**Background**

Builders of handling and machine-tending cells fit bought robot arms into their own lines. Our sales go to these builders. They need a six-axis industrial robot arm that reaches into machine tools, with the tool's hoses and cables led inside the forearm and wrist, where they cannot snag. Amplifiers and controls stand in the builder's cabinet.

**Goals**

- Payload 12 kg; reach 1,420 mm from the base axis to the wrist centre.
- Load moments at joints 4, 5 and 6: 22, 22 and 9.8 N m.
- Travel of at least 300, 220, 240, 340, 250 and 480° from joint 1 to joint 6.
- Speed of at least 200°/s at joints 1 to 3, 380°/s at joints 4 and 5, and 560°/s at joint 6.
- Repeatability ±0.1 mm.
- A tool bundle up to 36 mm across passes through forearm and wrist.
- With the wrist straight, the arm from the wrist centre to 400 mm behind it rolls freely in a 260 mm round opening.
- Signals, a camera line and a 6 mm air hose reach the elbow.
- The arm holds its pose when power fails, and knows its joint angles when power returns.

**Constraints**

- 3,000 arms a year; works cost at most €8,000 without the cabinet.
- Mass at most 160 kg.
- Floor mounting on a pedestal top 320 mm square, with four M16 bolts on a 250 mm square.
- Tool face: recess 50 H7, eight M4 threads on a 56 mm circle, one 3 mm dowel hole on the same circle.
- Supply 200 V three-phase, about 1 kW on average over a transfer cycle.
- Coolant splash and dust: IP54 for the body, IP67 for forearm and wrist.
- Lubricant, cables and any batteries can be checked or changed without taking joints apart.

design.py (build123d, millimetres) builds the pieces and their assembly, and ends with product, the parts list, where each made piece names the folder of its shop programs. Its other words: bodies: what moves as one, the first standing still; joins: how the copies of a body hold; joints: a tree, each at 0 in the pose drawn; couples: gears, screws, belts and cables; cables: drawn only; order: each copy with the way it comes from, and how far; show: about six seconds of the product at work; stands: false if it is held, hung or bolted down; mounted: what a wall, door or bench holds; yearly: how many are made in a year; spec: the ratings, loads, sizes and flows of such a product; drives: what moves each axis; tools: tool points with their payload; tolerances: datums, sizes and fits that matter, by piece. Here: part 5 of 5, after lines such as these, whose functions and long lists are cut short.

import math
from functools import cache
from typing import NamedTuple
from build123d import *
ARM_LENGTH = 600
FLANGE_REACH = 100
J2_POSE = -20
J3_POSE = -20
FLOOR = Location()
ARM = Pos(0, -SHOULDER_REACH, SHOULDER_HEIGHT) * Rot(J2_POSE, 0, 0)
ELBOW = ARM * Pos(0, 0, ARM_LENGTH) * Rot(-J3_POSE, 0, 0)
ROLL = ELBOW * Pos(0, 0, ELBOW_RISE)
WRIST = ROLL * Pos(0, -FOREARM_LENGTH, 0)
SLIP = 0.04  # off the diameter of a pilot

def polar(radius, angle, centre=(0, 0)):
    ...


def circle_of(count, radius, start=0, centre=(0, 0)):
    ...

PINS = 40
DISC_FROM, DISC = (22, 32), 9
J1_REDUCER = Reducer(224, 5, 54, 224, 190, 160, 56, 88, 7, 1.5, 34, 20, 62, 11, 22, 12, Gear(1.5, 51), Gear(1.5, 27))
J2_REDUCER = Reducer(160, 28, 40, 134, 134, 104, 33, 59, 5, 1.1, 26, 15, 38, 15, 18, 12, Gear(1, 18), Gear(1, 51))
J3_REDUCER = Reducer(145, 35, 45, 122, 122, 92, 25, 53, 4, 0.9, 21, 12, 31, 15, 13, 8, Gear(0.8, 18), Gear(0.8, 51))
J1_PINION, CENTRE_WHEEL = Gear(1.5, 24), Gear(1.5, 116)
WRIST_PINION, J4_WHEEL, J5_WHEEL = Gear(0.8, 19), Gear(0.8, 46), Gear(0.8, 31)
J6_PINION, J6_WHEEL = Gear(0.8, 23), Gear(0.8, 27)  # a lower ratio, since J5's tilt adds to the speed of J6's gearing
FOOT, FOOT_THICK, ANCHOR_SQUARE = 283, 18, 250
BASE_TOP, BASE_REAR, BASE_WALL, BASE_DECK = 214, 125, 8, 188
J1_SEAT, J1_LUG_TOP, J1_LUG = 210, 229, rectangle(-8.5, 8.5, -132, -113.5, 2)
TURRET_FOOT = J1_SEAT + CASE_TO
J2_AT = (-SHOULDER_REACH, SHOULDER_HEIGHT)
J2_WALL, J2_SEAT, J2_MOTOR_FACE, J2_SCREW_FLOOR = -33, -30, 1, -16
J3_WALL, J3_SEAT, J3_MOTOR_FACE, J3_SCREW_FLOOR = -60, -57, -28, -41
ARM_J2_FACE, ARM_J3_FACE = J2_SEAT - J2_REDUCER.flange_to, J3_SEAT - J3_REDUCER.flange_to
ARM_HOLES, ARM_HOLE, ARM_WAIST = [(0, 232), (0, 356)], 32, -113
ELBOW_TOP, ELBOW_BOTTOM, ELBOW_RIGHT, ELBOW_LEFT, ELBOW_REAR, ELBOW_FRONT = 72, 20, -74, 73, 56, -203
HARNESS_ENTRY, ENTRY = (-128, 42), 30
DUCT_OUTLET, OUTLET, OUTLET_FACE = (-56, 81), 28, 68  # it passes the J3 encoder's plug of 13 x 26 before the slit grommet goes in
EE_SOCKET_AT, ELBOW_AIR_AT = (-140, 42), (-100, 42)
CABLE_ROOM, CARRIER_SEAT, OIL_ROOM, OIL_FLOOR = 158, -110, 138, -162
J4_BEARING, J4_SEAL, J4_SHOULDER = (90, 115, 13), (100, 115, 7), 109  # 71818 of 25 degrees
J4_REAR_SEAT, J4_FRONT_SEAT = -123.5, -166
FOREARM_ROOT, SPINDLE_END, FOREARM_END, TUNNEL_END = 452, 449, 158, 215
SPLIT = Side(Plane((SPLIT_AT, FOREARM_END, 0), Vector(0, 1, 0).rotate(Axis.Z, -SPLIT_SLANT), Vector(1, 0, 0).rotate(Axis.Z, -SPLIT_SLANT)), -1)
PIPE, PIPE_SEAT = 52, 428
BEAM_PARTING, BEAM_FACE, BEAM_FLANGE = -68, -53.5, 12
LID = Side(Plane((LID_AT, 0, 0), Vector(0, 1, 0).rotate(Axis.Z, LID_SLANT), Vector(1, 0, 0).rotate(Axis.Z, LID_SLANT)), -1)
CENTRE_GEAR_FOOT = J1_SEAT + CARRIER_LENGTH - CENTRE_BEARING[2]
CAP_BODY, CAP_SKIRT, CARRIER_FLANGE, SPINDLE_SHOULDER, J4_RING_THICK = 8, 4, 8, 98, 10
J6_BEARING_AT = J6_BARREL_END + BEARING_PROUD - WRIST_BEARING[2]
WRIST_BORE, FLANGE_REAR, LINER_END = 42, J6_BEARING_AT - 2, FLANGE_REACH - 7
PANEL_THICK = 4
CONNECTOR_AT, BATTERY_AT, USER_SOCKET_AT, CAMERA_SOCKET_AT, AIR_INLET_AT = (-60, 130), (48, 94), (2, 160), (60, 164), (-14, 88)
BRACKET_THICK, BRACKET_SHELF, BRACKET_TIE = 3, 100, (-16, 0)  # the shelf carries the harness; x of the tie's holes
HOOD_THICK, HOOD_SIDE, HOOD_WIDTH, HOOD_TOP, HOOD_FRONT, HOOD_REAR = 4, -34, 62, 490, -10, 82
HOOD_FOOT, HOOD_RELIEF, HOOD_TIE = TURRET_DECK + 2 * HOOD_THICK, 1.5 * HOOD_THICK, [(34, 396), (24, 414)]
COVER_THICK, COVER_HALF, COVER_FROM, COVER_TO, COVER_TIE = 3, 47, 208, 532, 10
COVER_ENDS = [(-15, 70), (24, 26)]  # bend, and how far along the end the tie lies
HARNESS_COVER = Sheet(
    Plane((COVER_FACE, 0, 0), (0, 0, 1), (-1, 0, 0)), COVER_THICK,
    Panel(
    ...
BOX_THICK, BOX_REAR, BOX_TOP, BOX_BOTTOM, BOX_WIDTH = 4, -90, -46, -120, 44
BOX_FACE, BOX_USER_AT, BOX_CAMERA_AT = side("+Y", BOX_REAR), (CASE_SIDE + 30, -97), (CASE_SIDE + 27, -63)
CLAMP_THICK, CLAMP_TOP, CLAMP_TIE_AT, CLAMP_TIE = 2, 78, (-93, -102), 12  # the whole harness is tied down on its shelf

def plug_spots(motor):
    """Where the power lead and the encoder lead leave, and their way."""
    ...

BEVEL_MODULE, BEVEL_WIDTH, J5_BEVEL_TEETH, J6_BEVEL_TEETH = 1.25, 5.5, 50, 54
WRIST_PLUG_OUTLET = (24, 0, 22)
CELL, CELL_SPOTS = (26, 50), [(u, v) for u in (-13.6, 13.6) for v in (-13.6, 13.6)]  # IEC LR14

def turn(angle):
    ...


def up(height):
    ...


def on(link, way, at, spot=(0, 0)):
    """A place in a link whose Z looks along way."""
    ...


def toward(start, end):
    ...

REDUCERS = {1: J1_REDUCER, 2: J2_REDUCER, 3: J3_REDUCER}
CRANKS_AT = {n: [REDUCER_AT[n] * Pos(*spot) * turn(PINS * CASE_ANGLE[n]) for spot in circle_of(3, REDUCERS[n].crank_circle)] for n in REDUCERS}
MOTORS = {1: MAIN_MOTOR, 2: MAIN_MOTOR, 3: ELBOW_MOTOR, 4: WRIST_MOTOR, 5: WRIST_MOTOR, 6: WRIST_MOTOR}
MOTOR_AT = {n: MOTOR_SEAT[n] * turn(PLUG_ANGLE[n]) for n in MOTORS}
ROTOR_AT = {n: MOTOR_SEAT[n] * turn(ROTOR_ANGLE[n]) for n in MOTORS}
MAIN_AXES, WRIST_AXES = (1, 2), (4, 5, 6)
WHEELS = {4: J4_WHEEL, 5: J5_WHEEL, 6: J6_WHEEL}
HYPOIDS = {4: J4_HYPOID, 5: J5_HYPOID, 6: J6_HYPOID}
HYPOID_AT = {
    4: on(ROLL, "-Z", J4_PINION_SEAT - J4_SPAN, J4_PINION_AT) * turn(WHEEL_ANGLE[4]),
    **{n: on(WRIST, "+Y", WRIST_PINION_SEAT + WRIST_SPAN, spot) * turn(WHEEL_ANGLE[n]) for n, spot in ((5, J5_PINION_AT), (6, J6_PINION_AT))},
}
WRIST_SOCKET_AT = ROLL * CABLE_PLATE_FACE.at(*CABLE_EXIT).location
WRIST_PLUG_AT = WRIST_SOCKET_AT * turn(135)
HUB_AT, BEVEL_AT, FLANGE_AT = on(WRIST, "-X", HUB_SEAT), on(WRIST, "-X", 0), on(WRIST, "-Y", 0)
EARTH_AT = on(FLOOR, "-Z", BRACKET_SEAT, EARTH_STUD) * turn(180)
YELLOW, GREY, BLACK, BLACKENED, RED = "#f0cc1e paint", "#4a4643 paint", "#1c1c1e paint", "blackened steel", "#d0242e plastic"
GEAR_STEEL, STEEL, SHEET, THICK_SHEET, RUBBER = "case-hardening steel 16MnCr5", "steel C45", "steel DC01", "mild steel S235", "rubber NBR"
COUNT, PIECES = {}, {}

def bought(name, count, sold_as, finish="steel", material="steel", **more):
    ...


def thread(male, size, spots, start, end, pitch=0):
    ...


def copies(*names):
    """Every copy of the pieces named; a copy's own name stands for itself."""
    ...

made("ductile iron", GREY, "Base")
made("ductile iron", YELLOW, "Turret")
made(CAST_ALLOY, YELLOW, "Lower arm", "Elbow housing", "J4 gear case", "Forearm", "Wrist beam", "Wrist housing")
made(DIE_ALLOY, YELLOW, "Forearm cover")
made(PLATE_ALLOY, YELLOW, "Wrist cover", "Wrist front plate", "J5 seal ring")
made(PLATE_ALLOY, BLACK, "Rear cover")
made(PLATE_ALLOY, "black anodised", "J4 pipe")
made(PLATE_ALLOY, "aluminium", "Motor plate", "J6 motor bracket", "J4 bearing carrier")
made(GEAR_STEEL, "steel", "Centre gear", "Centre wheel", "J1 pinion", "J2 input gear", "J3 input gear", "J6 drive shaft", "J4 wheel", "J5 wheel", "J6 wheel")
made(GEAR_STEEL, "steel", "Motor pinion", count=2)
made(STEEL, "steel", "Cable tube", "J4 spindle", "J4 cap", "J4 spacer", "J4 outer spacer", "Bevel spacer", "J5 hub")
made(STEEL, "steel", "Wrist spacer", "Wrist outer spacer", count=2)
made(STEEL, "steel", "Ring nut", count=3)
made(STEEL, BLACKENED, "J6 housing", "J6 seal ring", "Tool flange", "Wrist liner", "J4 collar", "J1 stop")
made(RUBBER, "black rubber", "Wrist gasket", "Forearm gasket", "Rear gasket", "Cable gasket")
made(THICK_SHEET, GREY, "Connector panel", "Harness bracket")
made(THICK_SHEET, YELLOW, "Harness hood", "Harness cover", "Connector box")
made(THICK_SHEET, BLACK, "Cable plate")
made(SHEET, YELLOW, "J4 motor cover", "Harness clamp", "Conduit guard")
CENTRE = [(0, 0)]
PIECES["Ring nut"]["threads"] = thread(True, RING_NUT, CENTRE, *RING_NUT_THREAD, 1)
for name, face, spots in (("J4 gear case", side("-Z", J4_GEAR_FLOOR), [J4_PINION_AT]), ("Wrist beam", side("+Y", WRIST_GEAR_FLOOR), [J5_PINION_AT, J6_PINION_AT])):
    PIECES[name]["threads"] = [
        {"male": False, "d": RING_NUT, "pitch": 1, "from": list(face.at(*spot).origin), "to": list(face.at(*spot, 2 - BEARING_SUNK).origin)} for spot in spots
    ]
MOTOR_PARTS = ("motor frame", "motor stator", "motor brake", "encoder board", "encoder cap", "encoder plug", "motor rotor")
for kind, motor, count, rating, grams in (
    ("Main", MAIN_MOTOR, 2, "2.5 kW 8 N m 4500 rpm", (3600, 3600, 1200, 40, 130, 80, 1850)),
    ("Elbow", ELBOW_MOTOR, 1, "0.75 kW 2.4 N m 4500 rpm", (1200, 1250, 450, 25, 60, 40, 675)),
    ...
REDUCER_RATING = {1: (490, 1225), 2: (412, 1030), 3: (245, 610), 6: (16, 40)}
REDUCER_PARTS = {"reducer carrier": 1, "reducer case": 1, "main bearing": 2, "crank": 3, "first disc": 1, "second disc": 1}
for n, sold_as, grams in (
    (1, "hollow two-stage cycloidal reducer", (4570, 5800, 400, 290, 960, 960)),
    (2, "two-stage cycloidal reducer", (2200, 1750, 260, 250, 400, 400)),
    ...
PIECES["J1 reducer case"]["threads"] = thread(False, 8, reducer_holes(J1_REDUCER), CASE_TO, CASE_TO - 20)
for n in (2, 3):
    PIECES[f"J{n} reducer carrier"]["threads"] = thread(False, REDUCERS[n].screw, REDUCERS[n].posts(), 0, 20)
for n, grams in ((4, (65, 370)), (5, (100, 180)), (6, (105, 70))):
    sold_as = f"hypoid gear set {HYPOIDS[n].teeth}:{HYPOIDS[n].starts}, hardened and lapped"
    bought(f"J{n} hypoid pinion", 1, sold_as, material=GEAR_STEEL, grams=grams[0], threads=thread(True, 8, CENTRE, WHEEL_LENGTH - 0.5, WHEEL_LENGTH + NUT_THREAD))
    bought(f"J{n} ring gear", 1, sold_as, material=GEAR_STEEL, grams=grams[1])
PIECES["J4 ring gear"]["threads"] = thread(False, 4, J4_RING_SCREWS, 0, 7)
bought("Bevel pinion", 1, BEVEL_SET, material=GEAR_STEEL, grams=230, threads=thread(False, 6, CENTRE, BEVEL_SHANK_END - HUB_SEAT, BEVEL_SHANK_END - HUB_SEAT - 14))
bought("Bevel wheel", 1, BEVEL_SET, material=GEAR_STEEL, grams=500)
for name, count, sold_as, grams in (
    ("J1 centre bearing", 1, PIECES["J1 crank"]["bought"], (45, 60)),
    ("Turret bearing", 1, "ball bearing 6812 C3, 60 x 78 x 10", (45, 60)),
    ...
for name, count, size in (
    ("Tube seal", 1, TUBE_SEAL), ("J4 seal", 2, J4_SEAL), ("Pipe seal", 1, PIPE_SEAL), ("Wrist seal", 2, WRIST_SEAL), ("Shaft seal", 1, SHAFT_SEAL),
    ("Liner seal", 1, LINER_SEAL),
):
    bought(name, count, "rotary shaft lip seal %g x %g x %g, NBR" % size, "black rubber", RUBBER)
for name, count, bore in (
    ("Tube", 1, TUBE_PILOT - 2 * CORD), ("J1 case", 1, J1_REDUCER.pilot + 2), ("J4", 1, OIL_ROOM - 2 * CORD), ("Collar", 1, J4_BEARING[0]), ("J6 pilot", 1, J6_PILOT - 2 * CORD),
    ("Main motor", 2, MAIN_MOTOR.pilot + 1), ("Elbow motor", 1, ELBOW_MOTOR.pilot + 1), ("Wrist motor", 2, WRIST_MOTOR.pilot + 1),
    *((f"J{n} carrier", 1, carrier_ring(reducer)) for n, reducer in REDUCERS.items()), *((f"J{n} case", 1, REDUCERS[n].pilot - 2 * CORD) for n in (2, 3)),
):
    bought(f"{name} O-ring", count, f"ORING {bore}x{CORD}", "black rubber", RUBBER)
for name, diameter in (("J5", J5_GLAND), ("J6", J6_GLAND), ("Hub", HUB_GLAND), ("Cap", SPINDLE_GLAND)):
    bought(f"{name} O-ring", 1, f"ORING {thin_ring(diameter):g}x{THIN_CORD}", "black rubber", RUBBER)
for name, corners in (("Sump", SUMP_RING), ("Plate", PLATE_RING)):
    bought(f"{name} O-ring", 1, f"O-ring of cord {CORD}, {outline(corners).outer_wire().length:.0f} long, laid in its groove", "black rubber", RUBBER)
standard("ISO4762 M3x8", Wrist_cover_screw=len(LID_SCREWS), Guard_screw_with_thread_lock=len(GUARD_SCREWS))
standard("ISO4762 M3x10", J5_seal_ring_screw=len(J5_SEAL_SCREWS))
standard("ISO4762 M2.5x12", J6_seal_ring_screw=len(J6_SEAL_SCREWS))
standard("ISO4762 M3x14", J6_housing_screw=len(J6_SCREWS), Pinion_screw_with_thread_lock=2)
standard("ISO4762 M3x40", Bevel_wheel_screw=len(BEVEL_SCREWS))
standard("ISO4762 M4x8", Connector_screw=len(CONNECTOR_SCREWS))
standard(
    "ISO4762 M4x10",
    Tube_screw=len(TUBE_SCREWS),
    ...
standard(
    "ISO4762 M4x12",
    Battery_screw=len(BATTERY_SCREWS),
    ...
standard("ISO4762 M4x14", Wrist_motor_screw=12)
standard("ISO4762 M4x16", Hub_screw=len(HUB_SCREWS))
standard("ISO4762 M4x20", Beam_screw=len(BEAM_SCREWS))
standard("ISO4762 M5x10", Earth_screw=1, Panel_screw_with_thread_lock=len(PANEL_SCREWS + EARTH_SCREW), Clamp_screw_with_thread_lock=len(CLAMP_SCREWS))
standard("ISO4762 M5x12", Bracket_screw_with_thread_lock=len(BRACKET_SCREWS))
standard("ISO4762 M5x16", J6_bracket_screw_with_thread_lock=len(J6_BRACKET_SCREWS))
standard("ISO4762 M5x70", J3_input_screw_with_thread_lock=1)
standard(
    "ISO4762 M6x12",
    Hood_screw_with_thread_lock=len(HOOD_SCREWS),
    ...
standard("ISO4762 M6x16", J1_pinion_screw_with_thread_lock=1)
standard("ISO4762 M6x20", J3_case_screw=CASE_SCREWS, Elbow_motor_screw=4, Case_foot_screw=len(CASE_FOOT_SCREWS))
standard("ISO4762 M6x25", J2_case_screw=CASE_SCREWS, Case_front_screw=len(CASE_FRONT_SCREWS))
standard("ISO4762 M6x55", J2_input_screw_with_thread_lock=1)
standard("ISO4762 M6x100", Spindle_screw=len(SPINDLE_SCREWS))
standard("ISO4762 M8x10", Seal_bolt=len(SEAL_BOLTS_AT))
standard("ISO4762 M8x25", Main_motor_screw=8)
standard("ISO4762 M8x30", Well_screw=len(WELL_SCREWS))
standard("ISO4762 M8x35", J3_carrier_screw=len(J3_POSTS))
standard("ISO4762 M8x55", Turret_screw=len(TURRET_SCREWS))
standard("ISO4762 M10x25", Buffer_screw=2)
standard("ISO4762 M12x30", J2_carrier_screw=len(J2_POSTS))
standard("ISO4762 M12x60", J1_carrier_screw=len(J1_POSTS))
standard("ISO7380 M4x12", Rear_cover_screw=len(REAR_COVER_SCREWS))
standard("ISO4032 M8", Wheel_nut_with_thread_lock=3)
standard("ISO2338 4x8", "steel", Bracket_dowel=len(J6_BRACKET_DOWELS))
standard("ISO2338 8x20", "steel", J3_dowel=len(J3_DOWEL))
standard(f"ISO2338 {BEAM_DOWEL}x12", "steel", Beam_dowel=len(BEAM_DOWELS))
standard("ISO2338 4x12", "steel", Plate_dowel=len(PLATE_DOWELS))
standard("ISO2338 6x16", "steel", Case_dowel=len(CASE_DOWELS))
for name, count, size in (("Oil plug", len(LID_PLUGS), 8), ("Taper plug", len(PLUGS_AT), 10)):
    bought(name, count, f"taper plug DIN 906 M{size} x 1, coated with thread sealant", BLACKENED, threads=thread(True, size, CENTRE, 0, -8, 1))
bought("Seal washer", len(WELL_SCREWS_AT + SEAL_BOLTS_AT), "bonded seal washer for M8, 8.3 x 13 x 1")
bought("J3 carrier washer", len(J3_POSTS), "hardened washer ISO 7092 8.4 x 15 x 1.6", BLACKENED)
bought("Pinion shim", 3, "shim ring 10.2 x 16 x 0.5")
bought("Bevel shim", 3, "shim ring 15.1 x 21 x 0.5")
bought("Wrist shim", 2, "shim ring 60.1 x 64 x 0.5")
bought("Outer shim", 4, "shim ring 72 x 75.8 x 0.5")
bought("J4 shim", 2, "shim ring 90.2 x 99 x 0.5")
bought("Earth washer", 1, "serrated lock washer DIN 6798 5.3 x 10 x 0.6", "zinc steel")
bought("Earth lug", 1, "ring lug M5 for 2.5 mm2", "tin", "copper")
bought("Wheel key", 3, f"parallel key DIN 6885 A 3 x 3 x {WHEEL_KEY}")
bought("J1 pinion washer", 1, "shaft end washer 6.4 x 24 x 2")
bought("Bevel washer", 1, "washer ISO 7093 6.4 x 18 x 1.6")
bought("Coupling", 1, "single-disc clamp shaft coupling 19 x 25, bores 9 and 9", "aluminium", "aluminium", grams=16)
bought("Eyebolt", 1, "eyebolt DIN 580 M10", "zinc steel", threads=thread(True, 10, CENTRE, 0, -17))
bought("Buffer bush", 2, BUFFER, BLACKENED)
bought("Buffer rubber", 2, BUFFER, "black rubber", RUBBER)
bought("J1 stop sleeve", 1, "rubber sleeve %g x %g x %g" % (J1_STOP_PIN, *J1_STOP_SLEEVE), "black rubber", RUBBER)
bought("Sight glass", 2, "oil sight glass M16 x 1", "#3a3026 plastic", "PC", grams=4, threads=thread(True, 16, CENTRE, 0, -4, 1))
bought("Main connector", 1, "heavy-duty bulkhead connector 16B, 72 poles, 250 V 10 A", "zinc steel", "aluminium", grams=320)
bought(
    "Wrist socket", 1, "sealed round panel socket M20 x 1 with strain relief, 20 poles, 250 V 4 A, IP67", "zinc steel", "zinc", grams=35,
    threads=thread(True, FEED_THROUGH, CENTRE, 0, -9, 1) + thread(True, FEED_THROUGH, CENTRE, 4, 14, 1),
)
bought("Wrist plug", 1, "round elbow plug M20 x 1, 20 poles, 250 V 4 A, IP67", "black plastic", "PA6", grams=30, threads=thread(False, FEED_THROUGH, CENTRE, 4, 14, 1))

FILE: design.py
bought(
    "User socket", 2,
    "round panel socket M24 x 1, 24 pins, 24 V 2 A", "zinc steel",
    "zinc", grams=45,
    threads=thread(True, 24, CENTRE, 0, -9, 1) + thread(True, 24, CENTRE, 4, 14, 1),
)
bought("Socket cap", 2, "screw cap M24 x 1", RED, "PP", threads=thread(False, 24, CENTRE, 4, 14, 1))
bought("Signal socket", 3, "round panel socket M16 x 1, 19 pins, 24 V 2 A", "zinc steel", "zinc", grams=20, threads=thread(True, 16, CENTRE, 0, -9, 1))
bought("Air fitting", 2, "push-in bulkhead fitting M12 x 1 for 6 mm hose", "nickel", "brass", grams=20, threads=thread(True, 12, CENTRE, 0, -9, 1))
bought("Battery case", 1, "panel battery holder for four LR14 cells, 6 V, with resettable fuse 0.1 A", "black plastic", "ABS", grams=70)
bought("Battery lid", 1, "lid with contacts for the four-cell battery holder", "black plastic", "ABS", grams=25)
bought("Cell", 4, "alkaline cell LR14 1.5 V", "zinc steel", grams=68)
bought("Blanking plug", 2, f"rubber blanking plug for a hole of {ARM_HOLE}", "black rubber", RUBBER)
for name, hole in (("Entry grommet", ENTRY), ("Outlet grommet", OUTLET)):
    bought(name, 1, f"rubber grommet for a hole of {hole}, slit", "black rubber", RUBBER)


# ================================================================ bodies and joints
def motor_of(n):
    """The copies of a joint's motor; the rotor is the last."""
    kind, k = ("Main", n) if n < 3 else ("Elbow", 1) if n == 3 else ("Wrist", n - 3)
    return [f"{kind} {part}-{k}" for part in MOTOR_PARTS]


def motor_screws(n):
    kind, k = ("Main", n) if n < 3 else ("Elbow", 1) if n == 3 else ("Wrist", n - 3)
    return copies(f"{kind} motor screw")[4 * k - 4 : 4 * k]


def reducer_of(n):
    return copies(*(f"J{n} {part}" for part in REDUCER_PARTS))


def buffer(k):
    return f"Buffer bush-{k}", f"Buffer rubber-{k}"


def pinion_bearings(n, ring):
    return copies(f"Pinion bearing {ring}")[2 * n - 8 : 2 * n - 6]


def pinion_seating(n):
    """What stands still round a hypoid pinion."""
    return *pinion_bearings(n, "outer"), OUTER_SPACER[n], f"Ring nut-{n - 3}"


WHEEL = {4: "J4 wheel-1", 5: "J5 wheel-1", 6: "J6 wheel-1"}
SPACER = {4: "J4 spacer-1", 5: "Wrist spacer-1", 6: "Wrist spacer-2"}
OUTER_SPACER = {4: "J4 outer spacer-1", 5: "Wrist outer spacer-1", 6: "Wrist outer spacer-2"}
CRANK_LINK, MOTOR_LINK = {1: "base", 2: "turret", 3: "elbow"}, {1: "turret", 2: "turret", 3: "elbow", 4: "elbow", 5: "forearm", 6: "forearm"}

BODIES = {
    "base": copies("Base"),
    "turret": copies(
        "Turret", "J1 reducer case", "J1 case O-ring", "Turret bearing outer", "Turret screw", "Well screw", "Seal washer-1", "Seal washer-2", "Tube seal",
        "J1 stop", "J1 stop sleeve", "Taper plug-2", "Taper plug-3", "Eyebolt", "Harness hood", "Hood screw with thread lock", *buffer(1), "Buffer screw-1",
        *motor_of(1)[:-1], *motor_of(2)[:-1], "Main motor O-ring", "Main motor screw", "J2 reducer carrier", "J2 main bearing", "J2 carrier O-ring", "J2 carrier screw",
    ),
    "lower arm": copies(
        "Lower arm", "J2 reducer case", "J2 case O-ring", "J2 case screw", "J3 reducer case", "J3 case O-ring", "J3 case screw", "Seal bolt-1",
        "Seal bolt-2", "Seal washer-3", "Seal washer-4", "Blanking plug", "Harness cover", "Harness cover screw with thread lock",
    ),
    "elbow": copies(
        "Elbow housing", "J3 reducer carrier", "J3 main bearing", "J3 carrier O-ring", "J3 dowel", "J3 carrier washer", "J3 carrier screw",
        *motor_of(3)[:-1], "Elbow motor O-ring", "Elbow motor screw", *buffer(2), "Buffer screw-2", "Harness clamp", "Clamp screw with thread lock",
        "J4 motor cover", "Motor cover screw with thread lock", *motor_of(4)[:-1], *motor_screws(4), "Wrist motor O-ring-1", *pinion_seating(4),
        "Seal bolt-3", "Seal washer-5", "Entry grommet", "Outlet grommet", "Sump O-ring", "Taper plug-4", "Taper plug-5",
        "J4 gear case", "Case dowel", "Case front screw", "Case foot screw", "J4 bearing outer", "J4 bearing carrier", "J4 O-ring", "J4 carrier screw", "J4 seal",
        "Rear gasket", "Rear cover", "Pipe seal", "Rear cover screw", "Sight glass-1", "Connector box", "Box screw with thread lock",
        "Cable gasket", "Cable plate", "Wrist socket", "Wrist plug", "Cable plate screw with thread lock",
        "User socket-2", "Socket cap-2", "Signal socket-2", "Signal socket-3", "Air fitting-2",
    ),
    "forearm": copies(
        "Forearm", "J4 spindle", "J4 ring gear", "J4 ring screw", "J4 bearing inner", "J4 shim", "J4 collar", "Collar O-ring", "J4 cap", "Cap O-ring", "Spindle screw",
        "J4 pipe", "Forearm gasket", "Forearm cover", "Forearm cover screw", "J6 motor bracket", "Bracket dowel", "J6 bracket screw with thread lock",
        "Conduit guard", "Guard screw with thread lock",
        *motor_of(5)[:-1], *motor_of(6)[:-1], *motor_screws(5), *motor_screws(6), "Wrist motor O-ring-2",
        "Shaft bearing outer", "Shaft seal", "Plate O-ring", "Motor plate", "Motor plate screw", "Beam dowel", "Plate dowel", "Wrist beam", "Beam screw",
        *pinion_seating(5), *pinion_seating(6), "Wrist gasket", "Wrist cover", "Wrist cover screw", "Oil plug", "Sight glass-2",
        "Wrist bearing outer-1", "Outer shim-1", "Outer shim-2", "Wrist seal-1", "J5 seal ring", "J5 seal ring screw", "J5 O-ring",
    ),
    "wrist": copies(
        "Wrist housing", "J5 hub", "Wrist bearing inner-1", "Wrist shim-1", "J5 ring gear", "J5 ring screw", "Bevel bearing outer", "Hub O-ring", "Hub screw",
        "Liner seal", "Wrist front plate", "Front plate screw", "J6 housing", "J6 pilot O-ring", "J6 housing screw",
        "Wrist bearing outer-2", "Outer shim-3", "Outer shim-4", "Wrist seal-2", "J6 seal ring", "J6 seal ring screw", "J6 O-ring",
    ),
    "flange": copies("Tool flange", "Wrist liner", "Wrist bearing inner-2", "Wrist shim-2", "Bevel wheel", "Bevel wheel screw"),
    "centre gear": copies("Centre gear", "Centre wheel", "J1 centre bearing inner", "Turret bearing inner"),
    "bevel shaft": copies("Bevel pinion", "Bevel bearing inner", "Bevel spacer", "Bevel shim", "J6 ring gear", "Bevel washer", "Bevel shank screw with thread lock"),
    "J1 rotor": copies(motor_of(1)[-1], "J1 pinion", "J1 pinion washer", "J1 pinion screw with thread lock"),
    **{f"J{n} rotor": copies(motor_of(n)[-1], f"J{n} input gear", f"J{n} input screw with thread lock") for n in (2, 3)},
    **{f"J{n} rotor": [motor_of(n)[-1], f"Motor pinion-{n - 3}", f"Pinion screw with thread lock-{n - 3}"] for n in (4, 5)},
    "J6 rotor": copies(motor_of(6)[-1], "Coupling", "J6 drive shaft", "Shaft bearing inner"),
    **{
        f"J{n} hypoid shaft": [
            f"J{n} hypoid pinion-1", *pinion_bearings(n, "inner"), SPACER[n], WHEEL[n],
            *(f"{name}-{n - 3}" for name in ("Pinion shim", "Wheel key", "Wheel nut with thread lock")),
        ]
        for n in WRIST_AXES
    },
    **{f"J{n} crank {k}": [f"J{n} crank-{k}"] for n in REDUCERS for k in (1, 2, 3)},
    **{f"J{n} {which} disc": [f"J{n} {which} disc-1"] for n in REDUCERS for which in ("first", "second")},
}


def point(place, x=0, y=0, z=0):
    return [round(v, 4) for v in (place * Pos(x, y, z)).position]


def way(place, x=0, y=0, z=1):
    return [round(b - a, 4) for a, b in zip(point(place), point(place, x, y, z))]


def hinge(name, parent, moves, place, *travel):
    """It turns about the Z of a place."""
    return {"name": name, "type": "hinge", "on": parent, "moves": moves, "at": point(place), "axis": way(place), **({"range": list(travel)} if travel else {})}


def shaft(name, parent, place):
    return hinge(name, parent, name, place)


JOINTS = [
    hinge("J1", "base", "turret", up(TURRET_FOOT), -170, 170),
    hinge("J2", "turret", "lower arm", on(ARM, "+X", ARM_J2_FACE), -90 - J2_POSE, 160 - J2_POSE),
    hinge("J3", "lower arm", "elbow", on(ELBOW, "-X", J3_SEAT), -85 - J3_POSE, 185 - J3_POSE),
    hinge("J4", "elbow", "forearm", on(ROLL, "-Y", OIL_FLOOR), -190, 190),
    hinge("J5", "forearm", "wrist", on(WRIST, "-X", BEAM_FACE), -140, 140),
    hinge("J6", "wrist", "flange", FLANGE_AT * up(J6_BEARING_AT), -270, 270),
    *(shaft(f"J{n} crank {k + 1}", CRANK_LINK[n], place) for n in REDUCERS for k, place in enumerate(CRANKS_AT[n])),
    *(
        shaft(f"J{n} {which} disc", f"J{n} crank 1", CRANKS_AT[n][0] * Pos(sign * REDUCERS[n].throw, 0, low))
        for n in REDUCERS
        for which, sign, low in zip(("first", "second"), (1, -1), DISC_FROM)
    ),
    shaft("centre gear", "base", up(CENTRE_GEAR_FOOT)),
    shaft("bevel shaft", "wrist", HUB_AT),
    *(shaft(f"J{n} hypoid shaft", MOTOR_LINK[n], HYPOID_AT[n]) for n in WRIST_AXES),
    *(shaft(f"J{n} rotor", MOTOR_LINK[n], ROTOR_AT[n]) for n in MOTORS),
]


def couple(follows, drive, ratio, follower, driver, **more):
    return {"follows": follows, "drive": drive, "ratio": ratio, "between": [follower, driver], **more}


CRANK_RATIO = {1: PINS, 2: -PINS, 3: -PINS}
SUN_RATIO = {n: reducer.planet.teeth / reducer.sun.teeth for n, reducer in REDUCERS.items()}
HYPOID_RATIO = {n: gears.teeth / gears.starts for n, gears in HYPOIDS.items()}
SPUR_RATIO = {n: wheel.teeth / (J6_PINION if n == 6 else WRIST_PINION).teeth for n, wheel in WHEELS.items()}
BEVEL_RATIO = J6_BEVEL_TEETH / J5_BEVEL_TEETH
RATIO = {
    1: (PINS * SUN_RATIO[1] + 1) * CENTRE_WHEEL.teeth / J1_PINION.teeth,
    **{n: PINS * SUN_RATIO[n] for n in (2, 3)},
    **{n: HYPOID_RATIO[n] * SPUR_RATIO[n] * (BEVEL_RATIO if n == 6 else 1) for n in WRIST_AXES},
}
COUPLES = [
    *(
        couple(f"J{n} {which} disc", f"J{n}", -CRANK_RATIO[n], f"J{n} {which} disc-1", f"J{n} reducer case-1", unit=True)
        for n in REDUCERS
        for which in ("first", "second")
    ),
    *(couple(f"J{n} crank {k}", f"J{n} first disc", -1, f"J{n} crank-{k}", f"J{n} first disc-1", unit=True) for n in REDUCERS for k in (1, 2, 3)),
    couple("centre gear", "J1 crank 1", -SUN_RATIO[1], "Centre gear-1", "J1 crank-1"),
    # The J1 motor rides on the turret; the turn that this adds is folded into the ratio
    couple("J1 rotor", "centre gear", RATIO[1] / (PINS * SUN_RATIO[1]), "J1 pinion-1", "Centre wheel-1"),
    *(couple(f"J{n} rotor", f"J{n} crank 1", -SUN_RATIO[n], f"J{n} input gear-1", f"J{n} crank-1") for n in (2, 3)),
    couple("bevel shaft", "J6", -BEVEL_RATIO, "Bevel pinion-1", "Bevel wheel-1"),
    # The J6 pinion also turns when J5 tilts, and the controller makes up for it; a couple has one drive only
    *(
        couple(f"J{n} hypoid shaft", drive, sense * HYPOID_RATIO[n], f"J{n} hypoid pinion-1", f"J{n} ring gear-1")
        for n, drive, sense in zip(WRIST_AXES, ("J4", "J5", "bevel shaft"), (-1, 1, 1))
    ),
    *(
        couple(f"J{n} rotor", f"J{n} hypoid shaft", SPUR_RATIO[n], pinion, WHEEL[n])
        for n, pinion in zip(WRIST_AXES, ("Motor pinion-1", "Motor pinion-2", "J6 drive shaft-1"))
    ),
]

# Motor torque in N m, efficiency of the gearing, and top speed in degrees a second.
DRIVE_DATA = {1: (8, 0.8, 230), 2: (8, 0.8, 225), 3: (2.4, 0.8, 230), 4: (0.64, 0.75, 430), 5: (0.64, 0.65, 430), 6: (0.64, 0.7, 630)}

def drive(n, torque, share, speed):
    given, (rated, peak) = torque * RATIO[n] * share, REDUCER_RATING.get(n, (math.inf, math.inf))
    return {
        "joint": f"J{n}", "by": [motor_of(n)[1], motor_of(n)[-1]], "rated": int(min(given, rated)), "peak": int(min(2.2 * given, peak)),
        "speed": speed, "brake": True, **({"with": "J5"} if n == 6 else {}),
    }


DRIVES = [drive(n, *row) for n, row in DRIVE_DATA.items()]


def pressed(seat, *names):
    return [[copy, seat, "press"] for copy in copies(*names)]


JOINS = [
    *pressed("Centre gear-1", "Centre wheel", "Turret bearing inner"),
    *pressed("Turret-1", "Tube seal", "J1 stop"),
    *pressed("J1 stop-1", "J1 stop sleeve"),
    *pressed("Lower arm-1", "Blanking plug"),
    *pressed("Elbow housing-1", "J3 dowel", "Case dowel", "Entry grommet", "Outlet grommet"),
    *pressed("J4 gear case-1", "J4 bearing outer-2", "J4 seal-2"),
    *pressed("J4 bearing carrier-1", "J4 bearing outer-1", "J4 seal-1"),
    *pressed("Rear cover-1", "Pipe seal"),
    *pressed("Forearm-1", "J4 pipe", "Bracket dowel"),
    *pressed("Wrist beam-1", "Beam dowel", "Plate dowel"),
    *pressed("Motor plate-1", "Shaft seal"),
    *pressed("J6 drive shaft-1", "Shaft bearing inner"),
    *pressed("J5 seal ring-1", "Wrist seal-1"),
    *pressed("J6 seal ring-1", "Wrist seal-2"),
    *pressed("J5 hub-1", "Bevel bearing outer"),
    *pressed("Wrist housing-1", "Liner seal"),
    *pressed("Tool flange-1", "Wrist liner"),
    ["Coupling-1", motor_of(6)[-1], "clamp"],
    ["Coupling-1", "J6 drive shaft-1", "clamp"],
]


# ================================================================ order of assembly
WAYS = {"+X": [1, 0, 0], "-X": [-1, 0, 0], "+Y": [0, 1, 0], "-Y": [0, -1, 0], "+Z": [0, 0, 1], "-Z": [0, 0, -1]}
LID_WAY, SPLIT_WAY = way(LID.at().location), way(SPLIT.at().location)


def put(source, travel, *names):
    return {"put": copies(*names), "from": WAYS.get(source, source) if isinstance(source, str) else source, "travel": travel}


def first(*names):
    return {"put": copies(*names)}


def group(name, source, travel, *work):
    """Built aside on a bench, then put in as one."""
    return [{"group": name, "steps": [step for item in work for step in (item if isinstance(item, list) else [item])]}, put(source, travel, f"@{name}")]


def bearing(name, k=1):
    return f"{name} outer-{k}", f"{name} inner-{k}"


def hypoid_shaft(n, source):
    """It is built and shimmed on the bench, and its last stretch is screwed into the ring gear; ring nut, wheel and nut follow."""
    k, out = n - 3, Vector(WAYS[source])
    built, _ = group(
        f"J{n} hypoid shaft", source, 140,
        first(f"J{n} hypoid pinion"),
        put(source, 110, *bearing("Pinion bearing", 2 * k - 1)),
        put(source, 100, SPACER[n], OUTER_SPACER[n]),
        put(source, 45, f"Pinion shim-{k}"),
        put(source, 45, *bearing("Pinion bearing", 2 * k)),
        put(way(HYPOID_AT[n], 1, 0, 0), 10, f"Wheel key-{k}"),
    )
    return [
        built, {"put": [f"@J{n} hypoid shaft"], "path": [list(out * 18), list(out * 130)], "lead": round(HYPOIDS[n].lead, 4), "at": point(HYPOID_AT[n])},
        put(source, 45, f"Ring nut-{k}"), put(source, 45, WHEEL[n]), put(source, 30, f"Wheel nut with thread lock-{k}"),
    ]


def motor_with_pinion(n, source, travel):
    shaft_way, k = way(ROTOR_AT[n]), n - 3
    return group(
        f"J{n} motor", source, travel, first(*motor_of(n)),
        put(shaft_way, 40, f"Wrist motor O-ring-{k}"),
        put(shaft_way, 30, f"Motor pinion-{k}"),
        put(shaft_way, 25, f"Pinion screw with thread lock-{k}"),
    )


def motor_with_input_gear(n, ring):
    return group(
        f"J{n} motor", "+X", 130, first(*motor_of(n)), put("-X", 70, ring),
        put("-X", 60, f"J{n} input gear"),
        put("-X", 80, f"J{n} input screw with thread lock"),
    )


J6_UNIT = group(
    "J6 unit", "-Y", 90,
    first("J6 housing"), put("+Y", 10, "J6 pilot O-ring"),
    put("-Y", 20, "Outer shim-3"), put("-Y", 20, *bearing("Wrist bearing", 2)), put("-Y", 10, "Outer shim-4", "J6 O-ring"),
    group("J6 seal ring", "-Y", 20, first("J6 seal ring"), put("-Y", 10, "Wrist seal-2")), put("-Y", 20, "J6 seal ring screw"),
    group("tool flange", "-Y", 80, first("Tool flange"), put("+Y", 30, "Wrist liner")),
    put("+Y", 60, "Wrist shim-2"), put("+Y", 60, "Bevel wheel"), put("+Y", 70, "Bevel wheel screw"),
)
WRIST_UNIT = group(
    "wrist unit", "-Y", 150,
    first("Wrist beam"), put("+Y", 15, "Beam dowel", "Plate dowel"),
    put("+X", 20, "Outer shim-2"), put("+X", 20, *bearing("Wrist bearing")), put("+X", 10, "Outer shim-1", "J5 O-ring"),
    group("J5 seal ring", "+X", 20, first("J5 seal ring"), put("+X", 10, "Wrist seal-1")), put("+X", 20, "J5 seal ring screw"),
    group(
        "J5 hub", "+X", 50, first("J5 hub"), put("+X", 20, *bearing("Bevel bearing")), put("-X", 20, "Bevel spacer"), put("-X", 20, "Bevel shim-2"),
        put("-X", 20, *bearing("Bevel bearing", 2)), put("+X", 10, "Bevel shim-1"), put("+X", 45, "Bevel pinion"), put("-X", 20, "Bevel shim-3"),
    ),
    put("-X", 55, "Wrist shim-1"), put("-X", 55, "J5 ring gear"), put("-X", 50, "J5 ring screw"),
    put("-X", 50, "J6 ring gear"), put("-X", 40, "Bevel washer"), put("-X", 45, "Bevel shank screw with thread lock"),
    hypoid_shaft(5, "+Y"), hypoid_shaft(6, "+Y"),
    put(LID_WAY, 20, "Wrist gasket"), put(LID_WAY, 20, "Wrist cover"), put(LID_WAY, 15, "Wrist cover screw"), put(LID_WAY, 15, "Oil plug", "Sight glass-2"),
    put("+Y", 10, "Plate O-ring"),
    group(
        "motor plate", "+Y", 35, first("Motor plate"), put("-Y", 15, "Shaft seal"),
        group("J6 drive shaft", "-Y", 130, first("J6 drive shaft"), put("+Y", 120, *bearing("Shaft bearing"))),
    ),
    put("+Y", 25, "Motor plate screw"), motor_with_pinion(5, "+Y", 120), put("+Y", 110, *motor_screws(5)), put("+Y", 20, "Coupling"),
)
FOREARM_UNIT = group(
    "forearm unit", "-Y", 120,
    first("Forearm"), put("+Y", 30, "J4 pipe"), put("-X", 50, "Bracket dowel"),
    group("J6 motor", "-X", 80, first("J6 motor bracket"), put("+Y", 40, *motor_of(6)), put("+Y", 110, *motor_screws(6))),
    put("-X", 60, "J6 bracket screw with thread lock"),
    WRIST_UNIT, put("-Y", 60, "Beam screw"),
    put("+X", 20, "Hub O-ring"), group("wrist housing", "+X", 30, first("Wrist housing"), put("-Y", 35, "Liner seal")), put("+X", 25, "Hub screw"),
    put("-Y", 15, "Wrist front plate"), put("-Y", 20, "Front plate screw"), J6_UNIT, put("-Y", 50, "J6 housing screw"),
)
J4_UNIT = group(
    "J4 unit", "+Z", 50,
    first("J4 gear case"), put("-Y", 30, *bearing("J4 bearing", 2)),
    group("J4 spindle", "+Y", 110, first("J4 spindle"), put("+Y", 60, "J4 ring gear"), put("-Y", 50, "J4 ring screw")),
    group("J4 carrier", "+Y", 45, first("J4 bearing carrier"), put("+Y", 30, *bearing("J4 bearing")), put("-Y", 20, "J4 O-ring")), put("+Y", 40, "J4 carrier screw"),
    put("+Y", 30, "J4 shim-1", "Cap O-ring"), put("+Y", 30, "J4 seal-1"), put("+Y", 30, "J4 cap"),
    put("-Y", 20, "J4 shim-2"), put("-Y", 20, "J4 seal-2"), put("-Y", 20, "J4 collar"), put("-Y", 10, "Collar O-ring"),
    hypoid_shaft(4, "-Z"), put("+X", 15, "Sight glass-1"), put("+Z", 15, "Taper plug-4"), put("+X", 15, "Taper plug-5"), put("-Z", 10, "Sump O-ring"),
)
# The leads of J5 and J6 come on the cable plate, without plugs. They go through the case, the spindle and the lead hole before the forearm is pushed home,
# and get their plugs in the motor bay; the order shows these plugs on their motors from the start.
# The main harness is drawn in before the covers go on, and the gear rooms are filled last; the order has no step for leads or oil
ORDER = [step for item in (
    group(
        "base", "+Z", 50, first("Base"),
        put("-Z", 110, "Harness bracket"), put("-Z", 20, "Bracket screw with thread lock"),
        put("-Z", 15, "Earth washer"), put("-Z", 15, "Earth lug"), put("-Z", 20, "Earth screw"), put("+X", 15, "Taper plug-1"),
    ),
    group("cable tube", "+Z", 30, first("Cable tube"), put("-Z", 10, "Tube O-ring")), put("+Z", 25, "Tube screw"),
    put("+Z", 150, "J1 carrier O-ring"), put("+Z", 150, *reducer_of(1), *bearing("J1 centre bearing")), put("+Z", 90, "J1 carrier screw"),
    group("centre gear", "+Z", 100, first("Centre gear"), put("+Z", 30, "Centre wheel"), put("+Z", 15, *bearing("Turret bearing"))),
    put("+Z", 100, "J1 case O-ring"),
    group(
        "turret", "+Z", 130, first("Turret"), put("-Z", 35, "J1 stop"), put("-Z", 25, "J1 stop sleeve"), put("+Z", 25, "Eyebolt"),
        put("+Z", 15, "Taper plug-2"), put("+Y", 15, "Taper plug-3"), put("-X", 30, *buffer(1)), put("-X", 40, "Buffer screw-1"),
    ),
    put("+Z", 70, "Turret screw"), put("+Z", 80, "Seal washer-1", "Seal washer-2"), put("+Z", 100, "Well screw"), put("+Z", 20, "Tube seal"),
    group(
        "J1 motor", "+Z", 80, first(*motor_of(1)), put("-Z", 70, "Main motor O-ring-1"),
        put("-Z", 50, "J1 pinion"), put("-Z", 10, "J1 pinion washer"), put("-Z", 25, "J1 pinion screw with thread lock"),
    ),
    put("+Z", 200, *motor_screws(1)), put("+Z", 60, "Harness hood"), put("+Z", 25, "Hood screw with thread lock"),
    group(
        "lower arm", "-X", 60, first("Lower arm"),
        *(group(f"J{n} reducer", "+X", 40, first(*reducer_of(n)), put("-X", 20, f"J{n} case O-ring"), put("+X", 10, f"J{n} carrier O-ring")) for n in (2, 3)),
        put("+X", 40, "J2 case screw"), put("+X", 40, "J3 case screw"),
        put("-X", 15, "Seal washer-3", "Seal washer-4"), put("-X", 20, "Seal bolt-1", "Seal bolt-2"), put("+X", 15, "Blanking plug"),
    ),
    put("+X", 60, "J2 carrier screw"), motor_with_input_gear(2, "Main motor O-ring-2"), put("+X", 200, *motor_screws(2)),
    group(
        "elbow", "+X", 60, first("Elbow housing"), put("+Z", 20, "Case dowel"), put("-X", 20, "J3 dowel"), put("+Y", 10, "Seal washer-5"), put("+Y", 15, "Seal bolt-3"),
        put("-X", 15, "Entry grommet"), put("+X", 15, "Outlet grommet"), put("-X", 30, *buffer(2)), put("-X", 40, "Buffer screw-2"),
        put("-X", 15, "Harness clamp"), put("-X", 20, "Clamp screw with thread lock"), put("+X", 20, "Signal socket-3", "Air fitting-2"),
        motor_with_pinion(4, "-Z", 120), put("-Z", 110, *motor_screws(4)),
        J4_UNIT, put("+Z", 40, "Case front screw"), put("-Z", 70, "Case foot screw"),
    ),
    put("+X", 40, "J3 carrier washer"), put("+X", 60, "J3 carrier screw"), motor_with_input_gear(3, "Elbow motor O-ring"), put("+X", 160, *motor_screws(3)),
    put("-X", 15, "Cable gasket"), group("cable plate", "-X", 20, first("Cable plate"), put("-X", 15, "Wrist socket")),
    put("-X", 15, "Cable plate screw with thread lock"), put("-X", 20, "Wrist plug"),
    FOREARM_UNIT, put("+Y", 120, "Spindle screw"),
    put(SPLIT_WAY, 50, "Forearm gasket"), put(SPLIT_WAY, 50, "Forearm cover"), put(SPLIT_WAY, 40, "Forearm cover screw"),
    put("+X", 80, "Conduit guard"), put("+X", 20, "Guard screw with thread lock"),
    put("+Y", 20, "Rear gasket"), group("rear cover", "+Y", 20, first("Rear cover"), put("-Y", 10, "Pipe seal")), put("+Y", 20, "Rear cover screw"),
    group("connector box", "+X", 30, first("Connector box"), put("+Y", 15, "User socket-2", "Signal socket-2"), put("+Y", 20, "Socket cap-2")),
    put("+X", 20, "Box screw with thread lock"),
    put("-Z", 70, "J4 motor cover"), put("-Z", 20, "Motor cover screw with thread lock"),
    put("-X", 20, "Harness cover"), put("-X", 20, "Harness cover screw with thread lock"),
    group(
        "panel", "+Y", 70, first("Connector panel"), put("+Y", 35, "Main connector"), put("+Y", 35, "Connector screw"),
        put("+Y", 15, "User socket-1", "Signal socket-1", "Air fitting-1"), put("+Y", 20, "Socket cap-1"),
        put("+Y", 60, "Battery case"), put("+Y", 60, "Cell"), put("+Y", 15, "Battery lid"), put("+Y", 20, "Battery screw"),
    ),
    put("+Y", 20, "Panel screw with thread lock"),
) for step in (item if isinstance(item, list) else [item])]


# ================================================================ harness
def route(body, link, *spots):
    return [(body, Vector(point(link, *spot))) for spot in spots]


def beside(path, across, along, normal=Vector(1, 0, 0)):
    """The path of one lead of a bundle, off the bundle's middle by two distances."""
    shifted = []
    for k, (body, spot) in enumerate(path):
        heading = (path[min(k + 1, len(path) - 1)][1] - path[max(k - 1, 0)][1]).normalized()
        normal = (normal - heading * normal.dot(heading)).normalized()
        shifted.append((body, spot + normal * across + heading.cross(normal) * along))
    return shifted


def cable(diameter, path, finish="black rubber"):
    headings = [((after[1] - spot[1]).normalized() + (spot[1] - before[1]).normalized()) for before, spot, after in zip(path, path[1:], path[2:])]
    headings = [path[1][1] - path[0][1], *headings, path[-1][1] - path[-2][1]]
    return {
        "d": diameter, "finish": finish,
        "through": [[body, [round(v, 2) for v in spot], [round(v, 3) for v in heading.normalized()]] for (body, spot), heading in zip(path, headings)],
    }


def into_plug(n, lead):
    """The last two places of a motor's power lead (0) or encoder lead (1)."""
    spot, out = map(Vector, plug_spots(MOTORS[n])[lead])
    return route(MOTOR_LINK[n], MOTOR_AT[n], spot + out * 2, spot)


def from_panel(spot, depth):
    return route("base", FLOOR, *((spot[0], BASE_REAR + PANEL_THICK - depth - run, spot[1]) for run in (0, 3)))


# Across the sheath. A power lead has three phases, earth and two brake cores, insulated with ETFE; an encoder lead has three screened pairs of 0.14 mm2.
MAIN_LEAD, ELBOW_LEAD, WRIST_LEAD, ENCODER_LEAD = 9, 7, 5, 4.5
RISER = route("base", FLOOR, (-14, 32, 122), (-2, 5, 148), (0, 0, 180), (0, 0, 215)) + route("turret", FLOOR, (0, 0, 335), (0, 0, 356))
# Each sleeve begins under a tie of the harness cover, and lies between the leads and the cover's end; the leads pass 4 or more off its edge.
LOWER_LOOP = route(
    "turret", FLOOR, (-6, 12, 394), (-13, 50, 418), (-48, 92, 414), (-108, 88, 398), (-165, 36, 378),
) + route("lower arm", FLOOR, (-212, -48, 356), (-226, -108, 384), (-200, -128, 456)) + route("lower arm", ARM, (-166, 0, 72), (-147, 0, 108), (-152, 0, 142))
CHANNEL = route("lower arm", ARM, (-165, 0, 186), (-172, 0, 235), (-172, 0, 300), (-172, 0, 480), (-172, 0, 516))
UPPER_LOOP = route("lower arm", ARM, (-176, 0, 552), (-198, 0, 592), (-243, -6, 618)) + route(
    "elbow", ELBOW, (-272, -38, 66), (-258, -68, 90), (-214, -90, 97), (-160, -99, 96), (-116, -100, 96),
)
TRUNK = RISER + LOWER_LOOP + CHANNEL + UPPER_LOOP + route("elbow", ELBOW, (*CLAMP_TIE_AT, 96))
# Past the clamp the leads wind once round, down to the grommet or up to the wrist's plug, on radii of three diameters.
ELBOW_ENTRY = route(
    "elbow", ELBOW, (-73, -118, 98), (-72, -142, 97), (-90, -160, 89), (-109, -161, 74), (-115, -152, 56), (-107, -140, 42), (-86, -129, 37), (-62, -124, 39),
)
THROUGH_THE_DUCT = route("elbow", ELBOW, (-40, -113, 43), (-22, -90, 46), (-3, -69, 55), (26, -61, 81), (55, -57, 80), (78, -54, 79))
TO_WRIST_PLUG = route("elbow", ELBOW, (-66, -116, 101), (-65, -142, 101), (-87, -154, 97), (-109, -143, 102)) + route(
    "elbow", WRIST_PLUG_AT, *((WRIST_PLUG_OUTLET[0] + run, *WRIST_PLUG_OUTLET[1:]) for run in (5, 0)),
)
FROM_WRIST_SOCKET = route("elbow", WRIST_SOCKET_AT, (0, 0, -9), (0, 0, -15)) + route("elbow", ROLL, (-52, -93, -58))
# The four leads are laced two by two, and wound like a clock spring between the socket and a tie on the pipe. The coil has 2.25 turns as it stands,
# 1.65 against the wall and 2.85 on the pipe, so J4 has about 215 degrees each way. No screw head stands in its room.
J4_COIL = [
    ("elbow" if k < 9 else "forearm", Vector(point(ROLL, x, -91.8, z))) for k, (x, z) in enumerate(polar(70 - 38 * k / 18, 245 + 45 * k) for k in range(19))
]
PIPE_TIE = 544, 15, 50  # y, and the angle and half the width of the leads under it; it is reached through the rear cover
BAY_TIE = 423, (-35.9, -0.2), 6.9  # y, middle and radius; it holds the four leads where they enter the motor bay


def down_the_spindle(k, spot):
    """Side by side on round the pipe, and through the hole into the motor bay."""
    aside, radius = 5 * (k - 1.5), PIPE / 2 + 3
    marks = ((15, 540, 20), (52, 531, 30), (90, 517, 42), (128, 498, 54), (160, 478, 64), (177, 462, 78), (180, 451, 90))  # angle, y, slant
    shifted = [(angle + math.degrees(polar(aside, slant)[1] / radius), y + polar(aside, slant)[0]) for angle, y, slant in marks]
    return route("forearm", WRIST, *((polar(radius, angle)[0], y, polar(radius, angle)[1]) for angle, y in shifted), (spot[0], 434, spot[1]), (spot[0] - 0.5, 420, spot[1]))


def gathered(branch, place, closer):
    """A lead that moves from its place in the trunk to a closer one along a branch."""
    shares = [0] * len(TRUNK) + [min(1, (k + 1) / (len(branch) - 1)) for k in range(len(branch))]
    wide, close = (beside(TRUNK + branch, *spot) for spot in (place, closer))
    return [(body, a + (b - a) * share) for (body, a), (_, b), share in zip(wide, close, shares)]


def tie(body, place, half, thickness, reach, radius):
    """A cable tie through two holes of a sheet whose face is Z = 0 of a place, round a bundle that lies along Y."""
    arc = [(x, 0, z + reach) for x, z in (polar(radius + 1, angle) for angle in range(-20, 201, 44))]
    legs = [[(way * half, 0, z) for z in (-thickness - 1, 0.5)] for way in (1, -1)]
    under = [(way * half / 3, 0, -thickness - 6) for way in (1, -1)]
    return cable(1.5, route(body, place, under[0], *legs[0], *arc, *legs[1][::-1], under[1]), "black plastic")


def pipe_tie(y, middle, half):
    """A cable tie round the J4 pipe and the leads on it."""
    ring = [polar(PIPE / 2 + (6 if abs(angle) <= half else 0.7), middle + angle) for angle in range(-170, 171, 20)]
    return cable(1, route("forearm", WRIST, *((x, y, z) for x, z in ring)), "black plastic")


def cover_end(k):
    """The inner face of an end of the harness cover, between its tie holes."""
    flange, (angle, along) = HARNESS_COVER.panel.flanges[k], COVER_ENDS[k]
    pivot = 2 * COVER_THICK if angle > 0 else -COVER_THICK
    edge = Pos(*flange.start) * turn(toward(flange.start, flange.end))
    return ARM * HARNESS_COVER.plane.location * edge * up(pivot) * Rot(angle, 0, 0) * Pos(COVER_HALF, along, -pivot) * Rot(0, 180, 0)


def ties():
    """They take the harness's pull at the base, the turret, both ends of the lower arm, the elbow and the J4 pipe."""
    hood_tie = on(FLOOR, "+X", HOOD_SIDE + HOOD_THICK, tuple(sum(pair) / 2 for pair in zip(*HOOD_TIE))) * turn(toward(*HOOD_TIE))
    return [
        tie("base", Pos(sum(BRACKET_TIE) / 2, 33, BRACKET_SHELF), 8, BRACKET_THICK, 22, 21),
        tie("turret", hood_tie, math.dist(*HOOD_TIE) / 2, HOOD_THICK, 19, 14),
        *(tie("lower arm", cover_end(k), COVER_TIE, COVER_THICK, 17, 12) for k in (0, 1)),
        tie("elbow", on(ELBOW, "+Z", CLAMP_TOP + 2 * CLAMP_THICK, CLAMP_TIE_AT) * turn(90), CLAMP_TIE, CLAMP_THICK, 14, 13),
        pipe_tie(*PIPE_TIE),
        cable(1, route("forearm", WRIST, *((x, BAY_TIE[0], z) for x, z in (polar(BAY_TIE[2], angle, BAY_TIE[1]) for angle in range(-170, 171, 20)))), "black plastic"),
    ]


def harness():
    """Each lead with its place in the bundle: four in the middle, eight round them, and those of J1 and J2 outside."""
    places = [*circle_of(4, 4.6, 45), *circle_of(8, 10, 22.5), *circle_of(4, 15.6, 45)]
    pins = [(CONNECTOR_AT[0] + u, CONNECTOR_AT[1] + v) for v in range(-27, 40, 11) for u in (-7, 7)]
    elbow, forearm, turret = (lambda *spots, body=body, link=link: route(body, link, *spots) for body, link in (("elbow", ELBOW), ("forearm", WRIST), ("turret", FLOOR)))
    to_elbow = lambda k: beside(TRUNK + ELBOW_ENTRY, *places[k])
    to_outlet = lambda k: beside(TRUNK + ELBOW_ENTRY + THROUGH_THE_DUCT, *places[k])
    to_wrist_plug = lambda k: gathered(TO_WRIST_PLUG, places[7 + k], polar(3.5, 90 + 90 * k))
    to_forearm = lambda k, spot: beside(FROM_WRIST_SOCKET + J4_COIL, *polar(3.5, 225 - 90 * (k % 2) + 180 * (k > 1)), Vector(0, 1, 0)) + down_the_spindle(k, spot)
    to_turret = lambda k: beside(RISER, *places[k])
    behind_box = lambda spot: route("elbow", ROLL, (spot[0], BOX_REAR - 16, spot[1]), (spot[0], BOX_REAR - 9, spot[1]))
    leads = [
        (MAIN_LEAD, to_turret(12) + turret((14, 26, 386), (24, 56, 410), (38, 76, 431), (56, 84, 441)) + into_plug(1, 0)),
        (ENCODER_LEAD, to_turret(13) + turret((0, 22, 392), (24, 40, 430), (37, 62, 482), (52, 73, 524)) + into_plug(1, 1)),
        (MAIN_LEAD, to_turret(15) + turret((20, -26, 380), (44, -58, 380), (78, -80, 370), (96, -104, 365.5)) + into_plug(2, 0)),
        (ENCODER_LEAD, to_turret(14) + turret((6, -26, 384), (38, -60, 389), (80, -76, 379), (150, -80, 377), (181, -100, 377)) + into_plug(2, 1)),
        (ELBOW_LEAD, to_outlet(0) + elbow((100, -40, 82), (102, 20, 84), (72, 54, 72), (52, 58, 42)) + into_plug(3, 0)),
        (ENCODER_LEAD, to_outlet(4) + elbow((102, -44, 92), (118, 6, 80), (117, 46, 48)) + into_plug(3, 1)),
        (WRIST_LEAD, to_elbow(5) + elbow((-39, -109, 49), (-31, -88, 23), (-17, -86, -4), (-4, -92, -26)) + into_plug(4, 0)),
        (ENCODER_LEAD, to_elbow(6) + elbow((-41, -117, 39), (-34, -103, 23), (-28, -88, -8), (-14, -92, -26)) + into_plug(4, 1)),
        *((diameter, to_wrist_plug(k)) for k, diameter in enumerate((WRIST_LEAD, ENCODER_LEAD) * 2)),
        (5, to_elbow(11) + elbow((-42, -103, 36), (-16, -95, 36), (18, -96, 37), (37, -112, 40), (48, -132, 42), (62, *EE_SOCKET_AT), (ELBOW_LEFT - 9, *EE_SOCKET_AT))),
    ]
    wrist_leads = [
        (WRIST_LEAD, to_forearm(0, (-33, 2.6)) + forearm((-38, 391, 19), (-62, 366, 26), (-81, 321, 26), (-94, 298, 25), (-100, 275, 25)) + into_plug(5, 0)),
        (ENCODER_LEAD, to_forearm(1, (-38, 2.5)) + forearm((-40, 396, 12), (-64, 368, 19), (-85, 322, 19), (-98, 290, 14), (-99, 272, 12)) + into_plug(5, 1)),
        (WRIST_LEAD, to_forearm(2, (-33, -2.6)) + forearm((-36, 399, 5), (-35, 364, 13), (-40, 357, 35), (-53, 368, 46), (-61, 385, 38)) + into_plug(6, 0)),
        (ENCODER_LEAD, to_forearm(3, (-38, -2.5)) + forearm((-36, 398, -1), (-45, 380, 13), (-57, 358, 34), (-72, 368, 48), (-78, 388, 40)) + into_plug(6, 1)),
    ]
    return [
        *(cable(diameter, from_panel(pin, 24) + path) for pin, (diameter, path) in zip(pins, leads)),
        *(cable(*lead) for lead in wrist_leads),
        cable(
            6,
            from_panel(USER_SOCKET_AT, 9) + route("base", FLOOR, (-4, 72, 138)) + to_outlet(1) + elbow(
                (106, -64, 68), (121, -101, 52), (119, -124, 69), (116, -124, 89),
            ) + behind_box(BOX_USER_AT),
        ),
        cable(
            5,
            from_panel(CAMERA_SOCKET_AT, 9) + route("base", FLOOR, (24, 70, 140)) + to_outlet(2) + elbow(
                (100, -65, 64), (110, -102, 58), (106, -133, 88), (110, -127, 127),
            ) + behind_box(BOX_CAMERA_AT),
        ),
        cable(
            6,
            from_panel(AIR_INLET_AT, 9) + route("base", FLOOR, (-16, 76, 102)) + to_elbow(3) + elbow(
                (-44, -113, 43), (-16, -103, 45), (20, -98, 42), (60, *ELBOW_AIR_AT), (ELBOW_LEFT - 9, *ELBOW_AIR_AT),
            ),
            "blue plastic",
        ),
        cable(3, from_panel(BATTERY_AT, CELL[1]) + route("base", FLOOR, (44, 64, 98), (28, 56, 114), (-20, 62, 152), (-46, 86, 166)) + from_panel(pins[-1], 24)[::-1]),
        cable(
            3.5,
            from_panel((CONNECTOR_AT[0], CONNECTOR_AT[1] - 38), 24) + route(
                "base", FLOOR, (-56, 80, 78), (-44, 70, 42), (-38, 82, 10),
            ) + route("base", EARTH_AT, (0, -22, 3.2), (0, -19, 3.2)),
            "#7fb22a plastic",
        ),
        *ties(),
        cable(34, LOWER_LOOP[1:], "#8c8880 fabric"),
        cable(34, UPPER_LOOP, "#8c8880 fabric"),
        cable(WRIST_BORE - 2, forearm((0, PIPE_SEAT - 4, 0), (0, TUNNEL_END, 0), (0, 150, 0)) + route("wrist", WRIST, (0, 0, 0), (0, -40, 0)), "black plastic"),
    ]


product = {
    "name": "Six-axis hollow-wrist robot arm, 12 kg, 1420 mm",
    "yearly": 3000,

    "pieces": PIECES,
    "bodies": BODIES,
    "joins": JOINS,
    "joints": JOINTS,
    "couples": COUPLES,
    "drives": DRIVES,
    "tools": [{"on": "Tool flange-1", "at": point(FLANGE_AT, z=FLANGE_REACH), "payload_kg": 12}],
    # Rails, all from the cabinet through the main connector:
    #   200 V three-phase, one amplifier channel a motor, behind the cabinet's breaker; the thicker lead of each motor, with its earth core.
    #     Rated and peak current, and cores: J1, J2 13 and 29 A, 1.5 mm2 on two poles a phase; J3 4.5 and 10 A, 0.75 mm2; J4 to J6 1.6 and 3.5 A, 0.3 mm2.
    #   24 V, 4 A for the six spring-applied brakes, two cores in each power lead; the cabinet's stop circuit cuts both of these rails.
    #   5 V, 2 A and serial data for the six encoders; the thinner lead of each motor.
    #   24 V, 0.7 A with eight inputs and outputs for the tool, to the socket on the elbow housing.
    # 6 V comes from the four cells in the base, through the holder's fuse, the battery lead and the encoder leads; it keeps the turn counts.
    # The leads of J5 and J6 part at the sealed socket on the J4 gear case. Its poles: 1-3 and 4-6 the phases of J5 and J6; 11-12 and 13-14 their data;
    #   and for both motors, two cores to a crimp, 7 earth, 8-9 brakes, 15-16 5 V, 17-18 6 V, 19 screens.
    # Poles of the main connector: 1-12 the phases of J1 and J2, 13-24 of J3 to J6; 25-30 the brakes of J1 to J3, 31-32 of the wrist's three; 37-48 data;
    #   49-50 5 V and 51-52 6 V, spliced to all six encoder leads; 53 screens; 55-72 the tool. The earth cores are spliced to its earth contact.
    # The earth lead runs from the main connector to a screw of its own under the base.
    # The user lead, the camera lead and the air hose run from the base's panel to the elbow.
    "cables": harness(),
    "order": ORDER,
    "tolerances": {
        "J4 gear case": {
            "general": "ISO 2768-mK",
            "features": [{"at": [0, y, diameter / 2], "size": "H7", "position": 0.04} for y, diameter in ((CARRIER_SEAT - 8, OIL_ROOM), (J4_FRONT_SEAT - 6, J4_BEARING[1]))],
        },
        "J4 bearing carrier": {"general": "ISO 2768-mK", "features": [{"at": [(OIL_ROOM - SLIP) / 2, 0, CARRIER_FLANGE + 2], "size": "js7"}]},
        "Base": {"general": "ISO 2768-mK", "features": [{"at": [J1_REDUCER.carrier / 2, 0, J1_SEAT + 2], "size": "H7"}]},
        "Turret": {
            "general": "ISO 2768-mK",
            "features": [{"at": [-J1_REDUCER.pilot / 2, 0, TURRET_FOOT + 3], "size": "H7", "position": 0.06}, {"at": [J2_SEAT - 1, J2_AT[0], J2_AT[1] + J2_REDUCER.carrier / 2], "size": "H7"}],
        },
        "Lower arm": {
            "general": "ISO 2768-mK",
            "features": [
                {"at": [face - 5, reducer.pilot / 2, z], "size": "H7", "position": 0.1}
                for face, reducer, z in ((ARM_J2_FACE, J2_REDUCER, 0), (ARM_J3_FACE, J3_REDUCER, ARM_LENGTH))
            ],
        },
    },
    "stands": False,
    "mounted": ["Base-1"],
    "show": [
        {"move": {"J1": -70, "J2": 60, "J3": -10, "J4": 0, "J5": -20, "J6": 90}, "seconds": 1.5},
        {"move": {"J2": 20, "J3": 20, "J5": -70, "J6": 0}, "seconds": 0.8},
        {"move": {"J1": 100, "J2": 30, "J3": 30, "J4": 180, "J5": 80, "J6": -180}, "seconds": 1.7},
        {"move": {"J2": 65, "J3": 10, "J5": 35}, "seconds": 0.8},
        {"move": {"J1": 0, "J2": 0, "J3": 0, "J4": 0, "J5": 0, "J6": 0}, "seconds": 1.5},
    ],
    # Base and harness covers are open; motors, plugs, cells and gear rooms are each shut by themselves. Wrist, forearm and the room of the J4 coil
    # are sealed to IP67, so their motors lose their heat through the walls. Liquid sealant, where cover and forearm meet the beam, is not drawn
    "spec": {
        "grams": 130000,
        "volts": 200,
        "watts": 1000,
        "ip": 54,
        "loads": [{"joint": joint, "newton_metres": moment} for joint, moment in (("J4", 22), ("J5", 22), ("J6", 9.8))],
        "mates": [["Base-1", f"holes {ANCHOR_SQUARE}"], ["Tool flange-1", "PCD 56"]],
    },
}
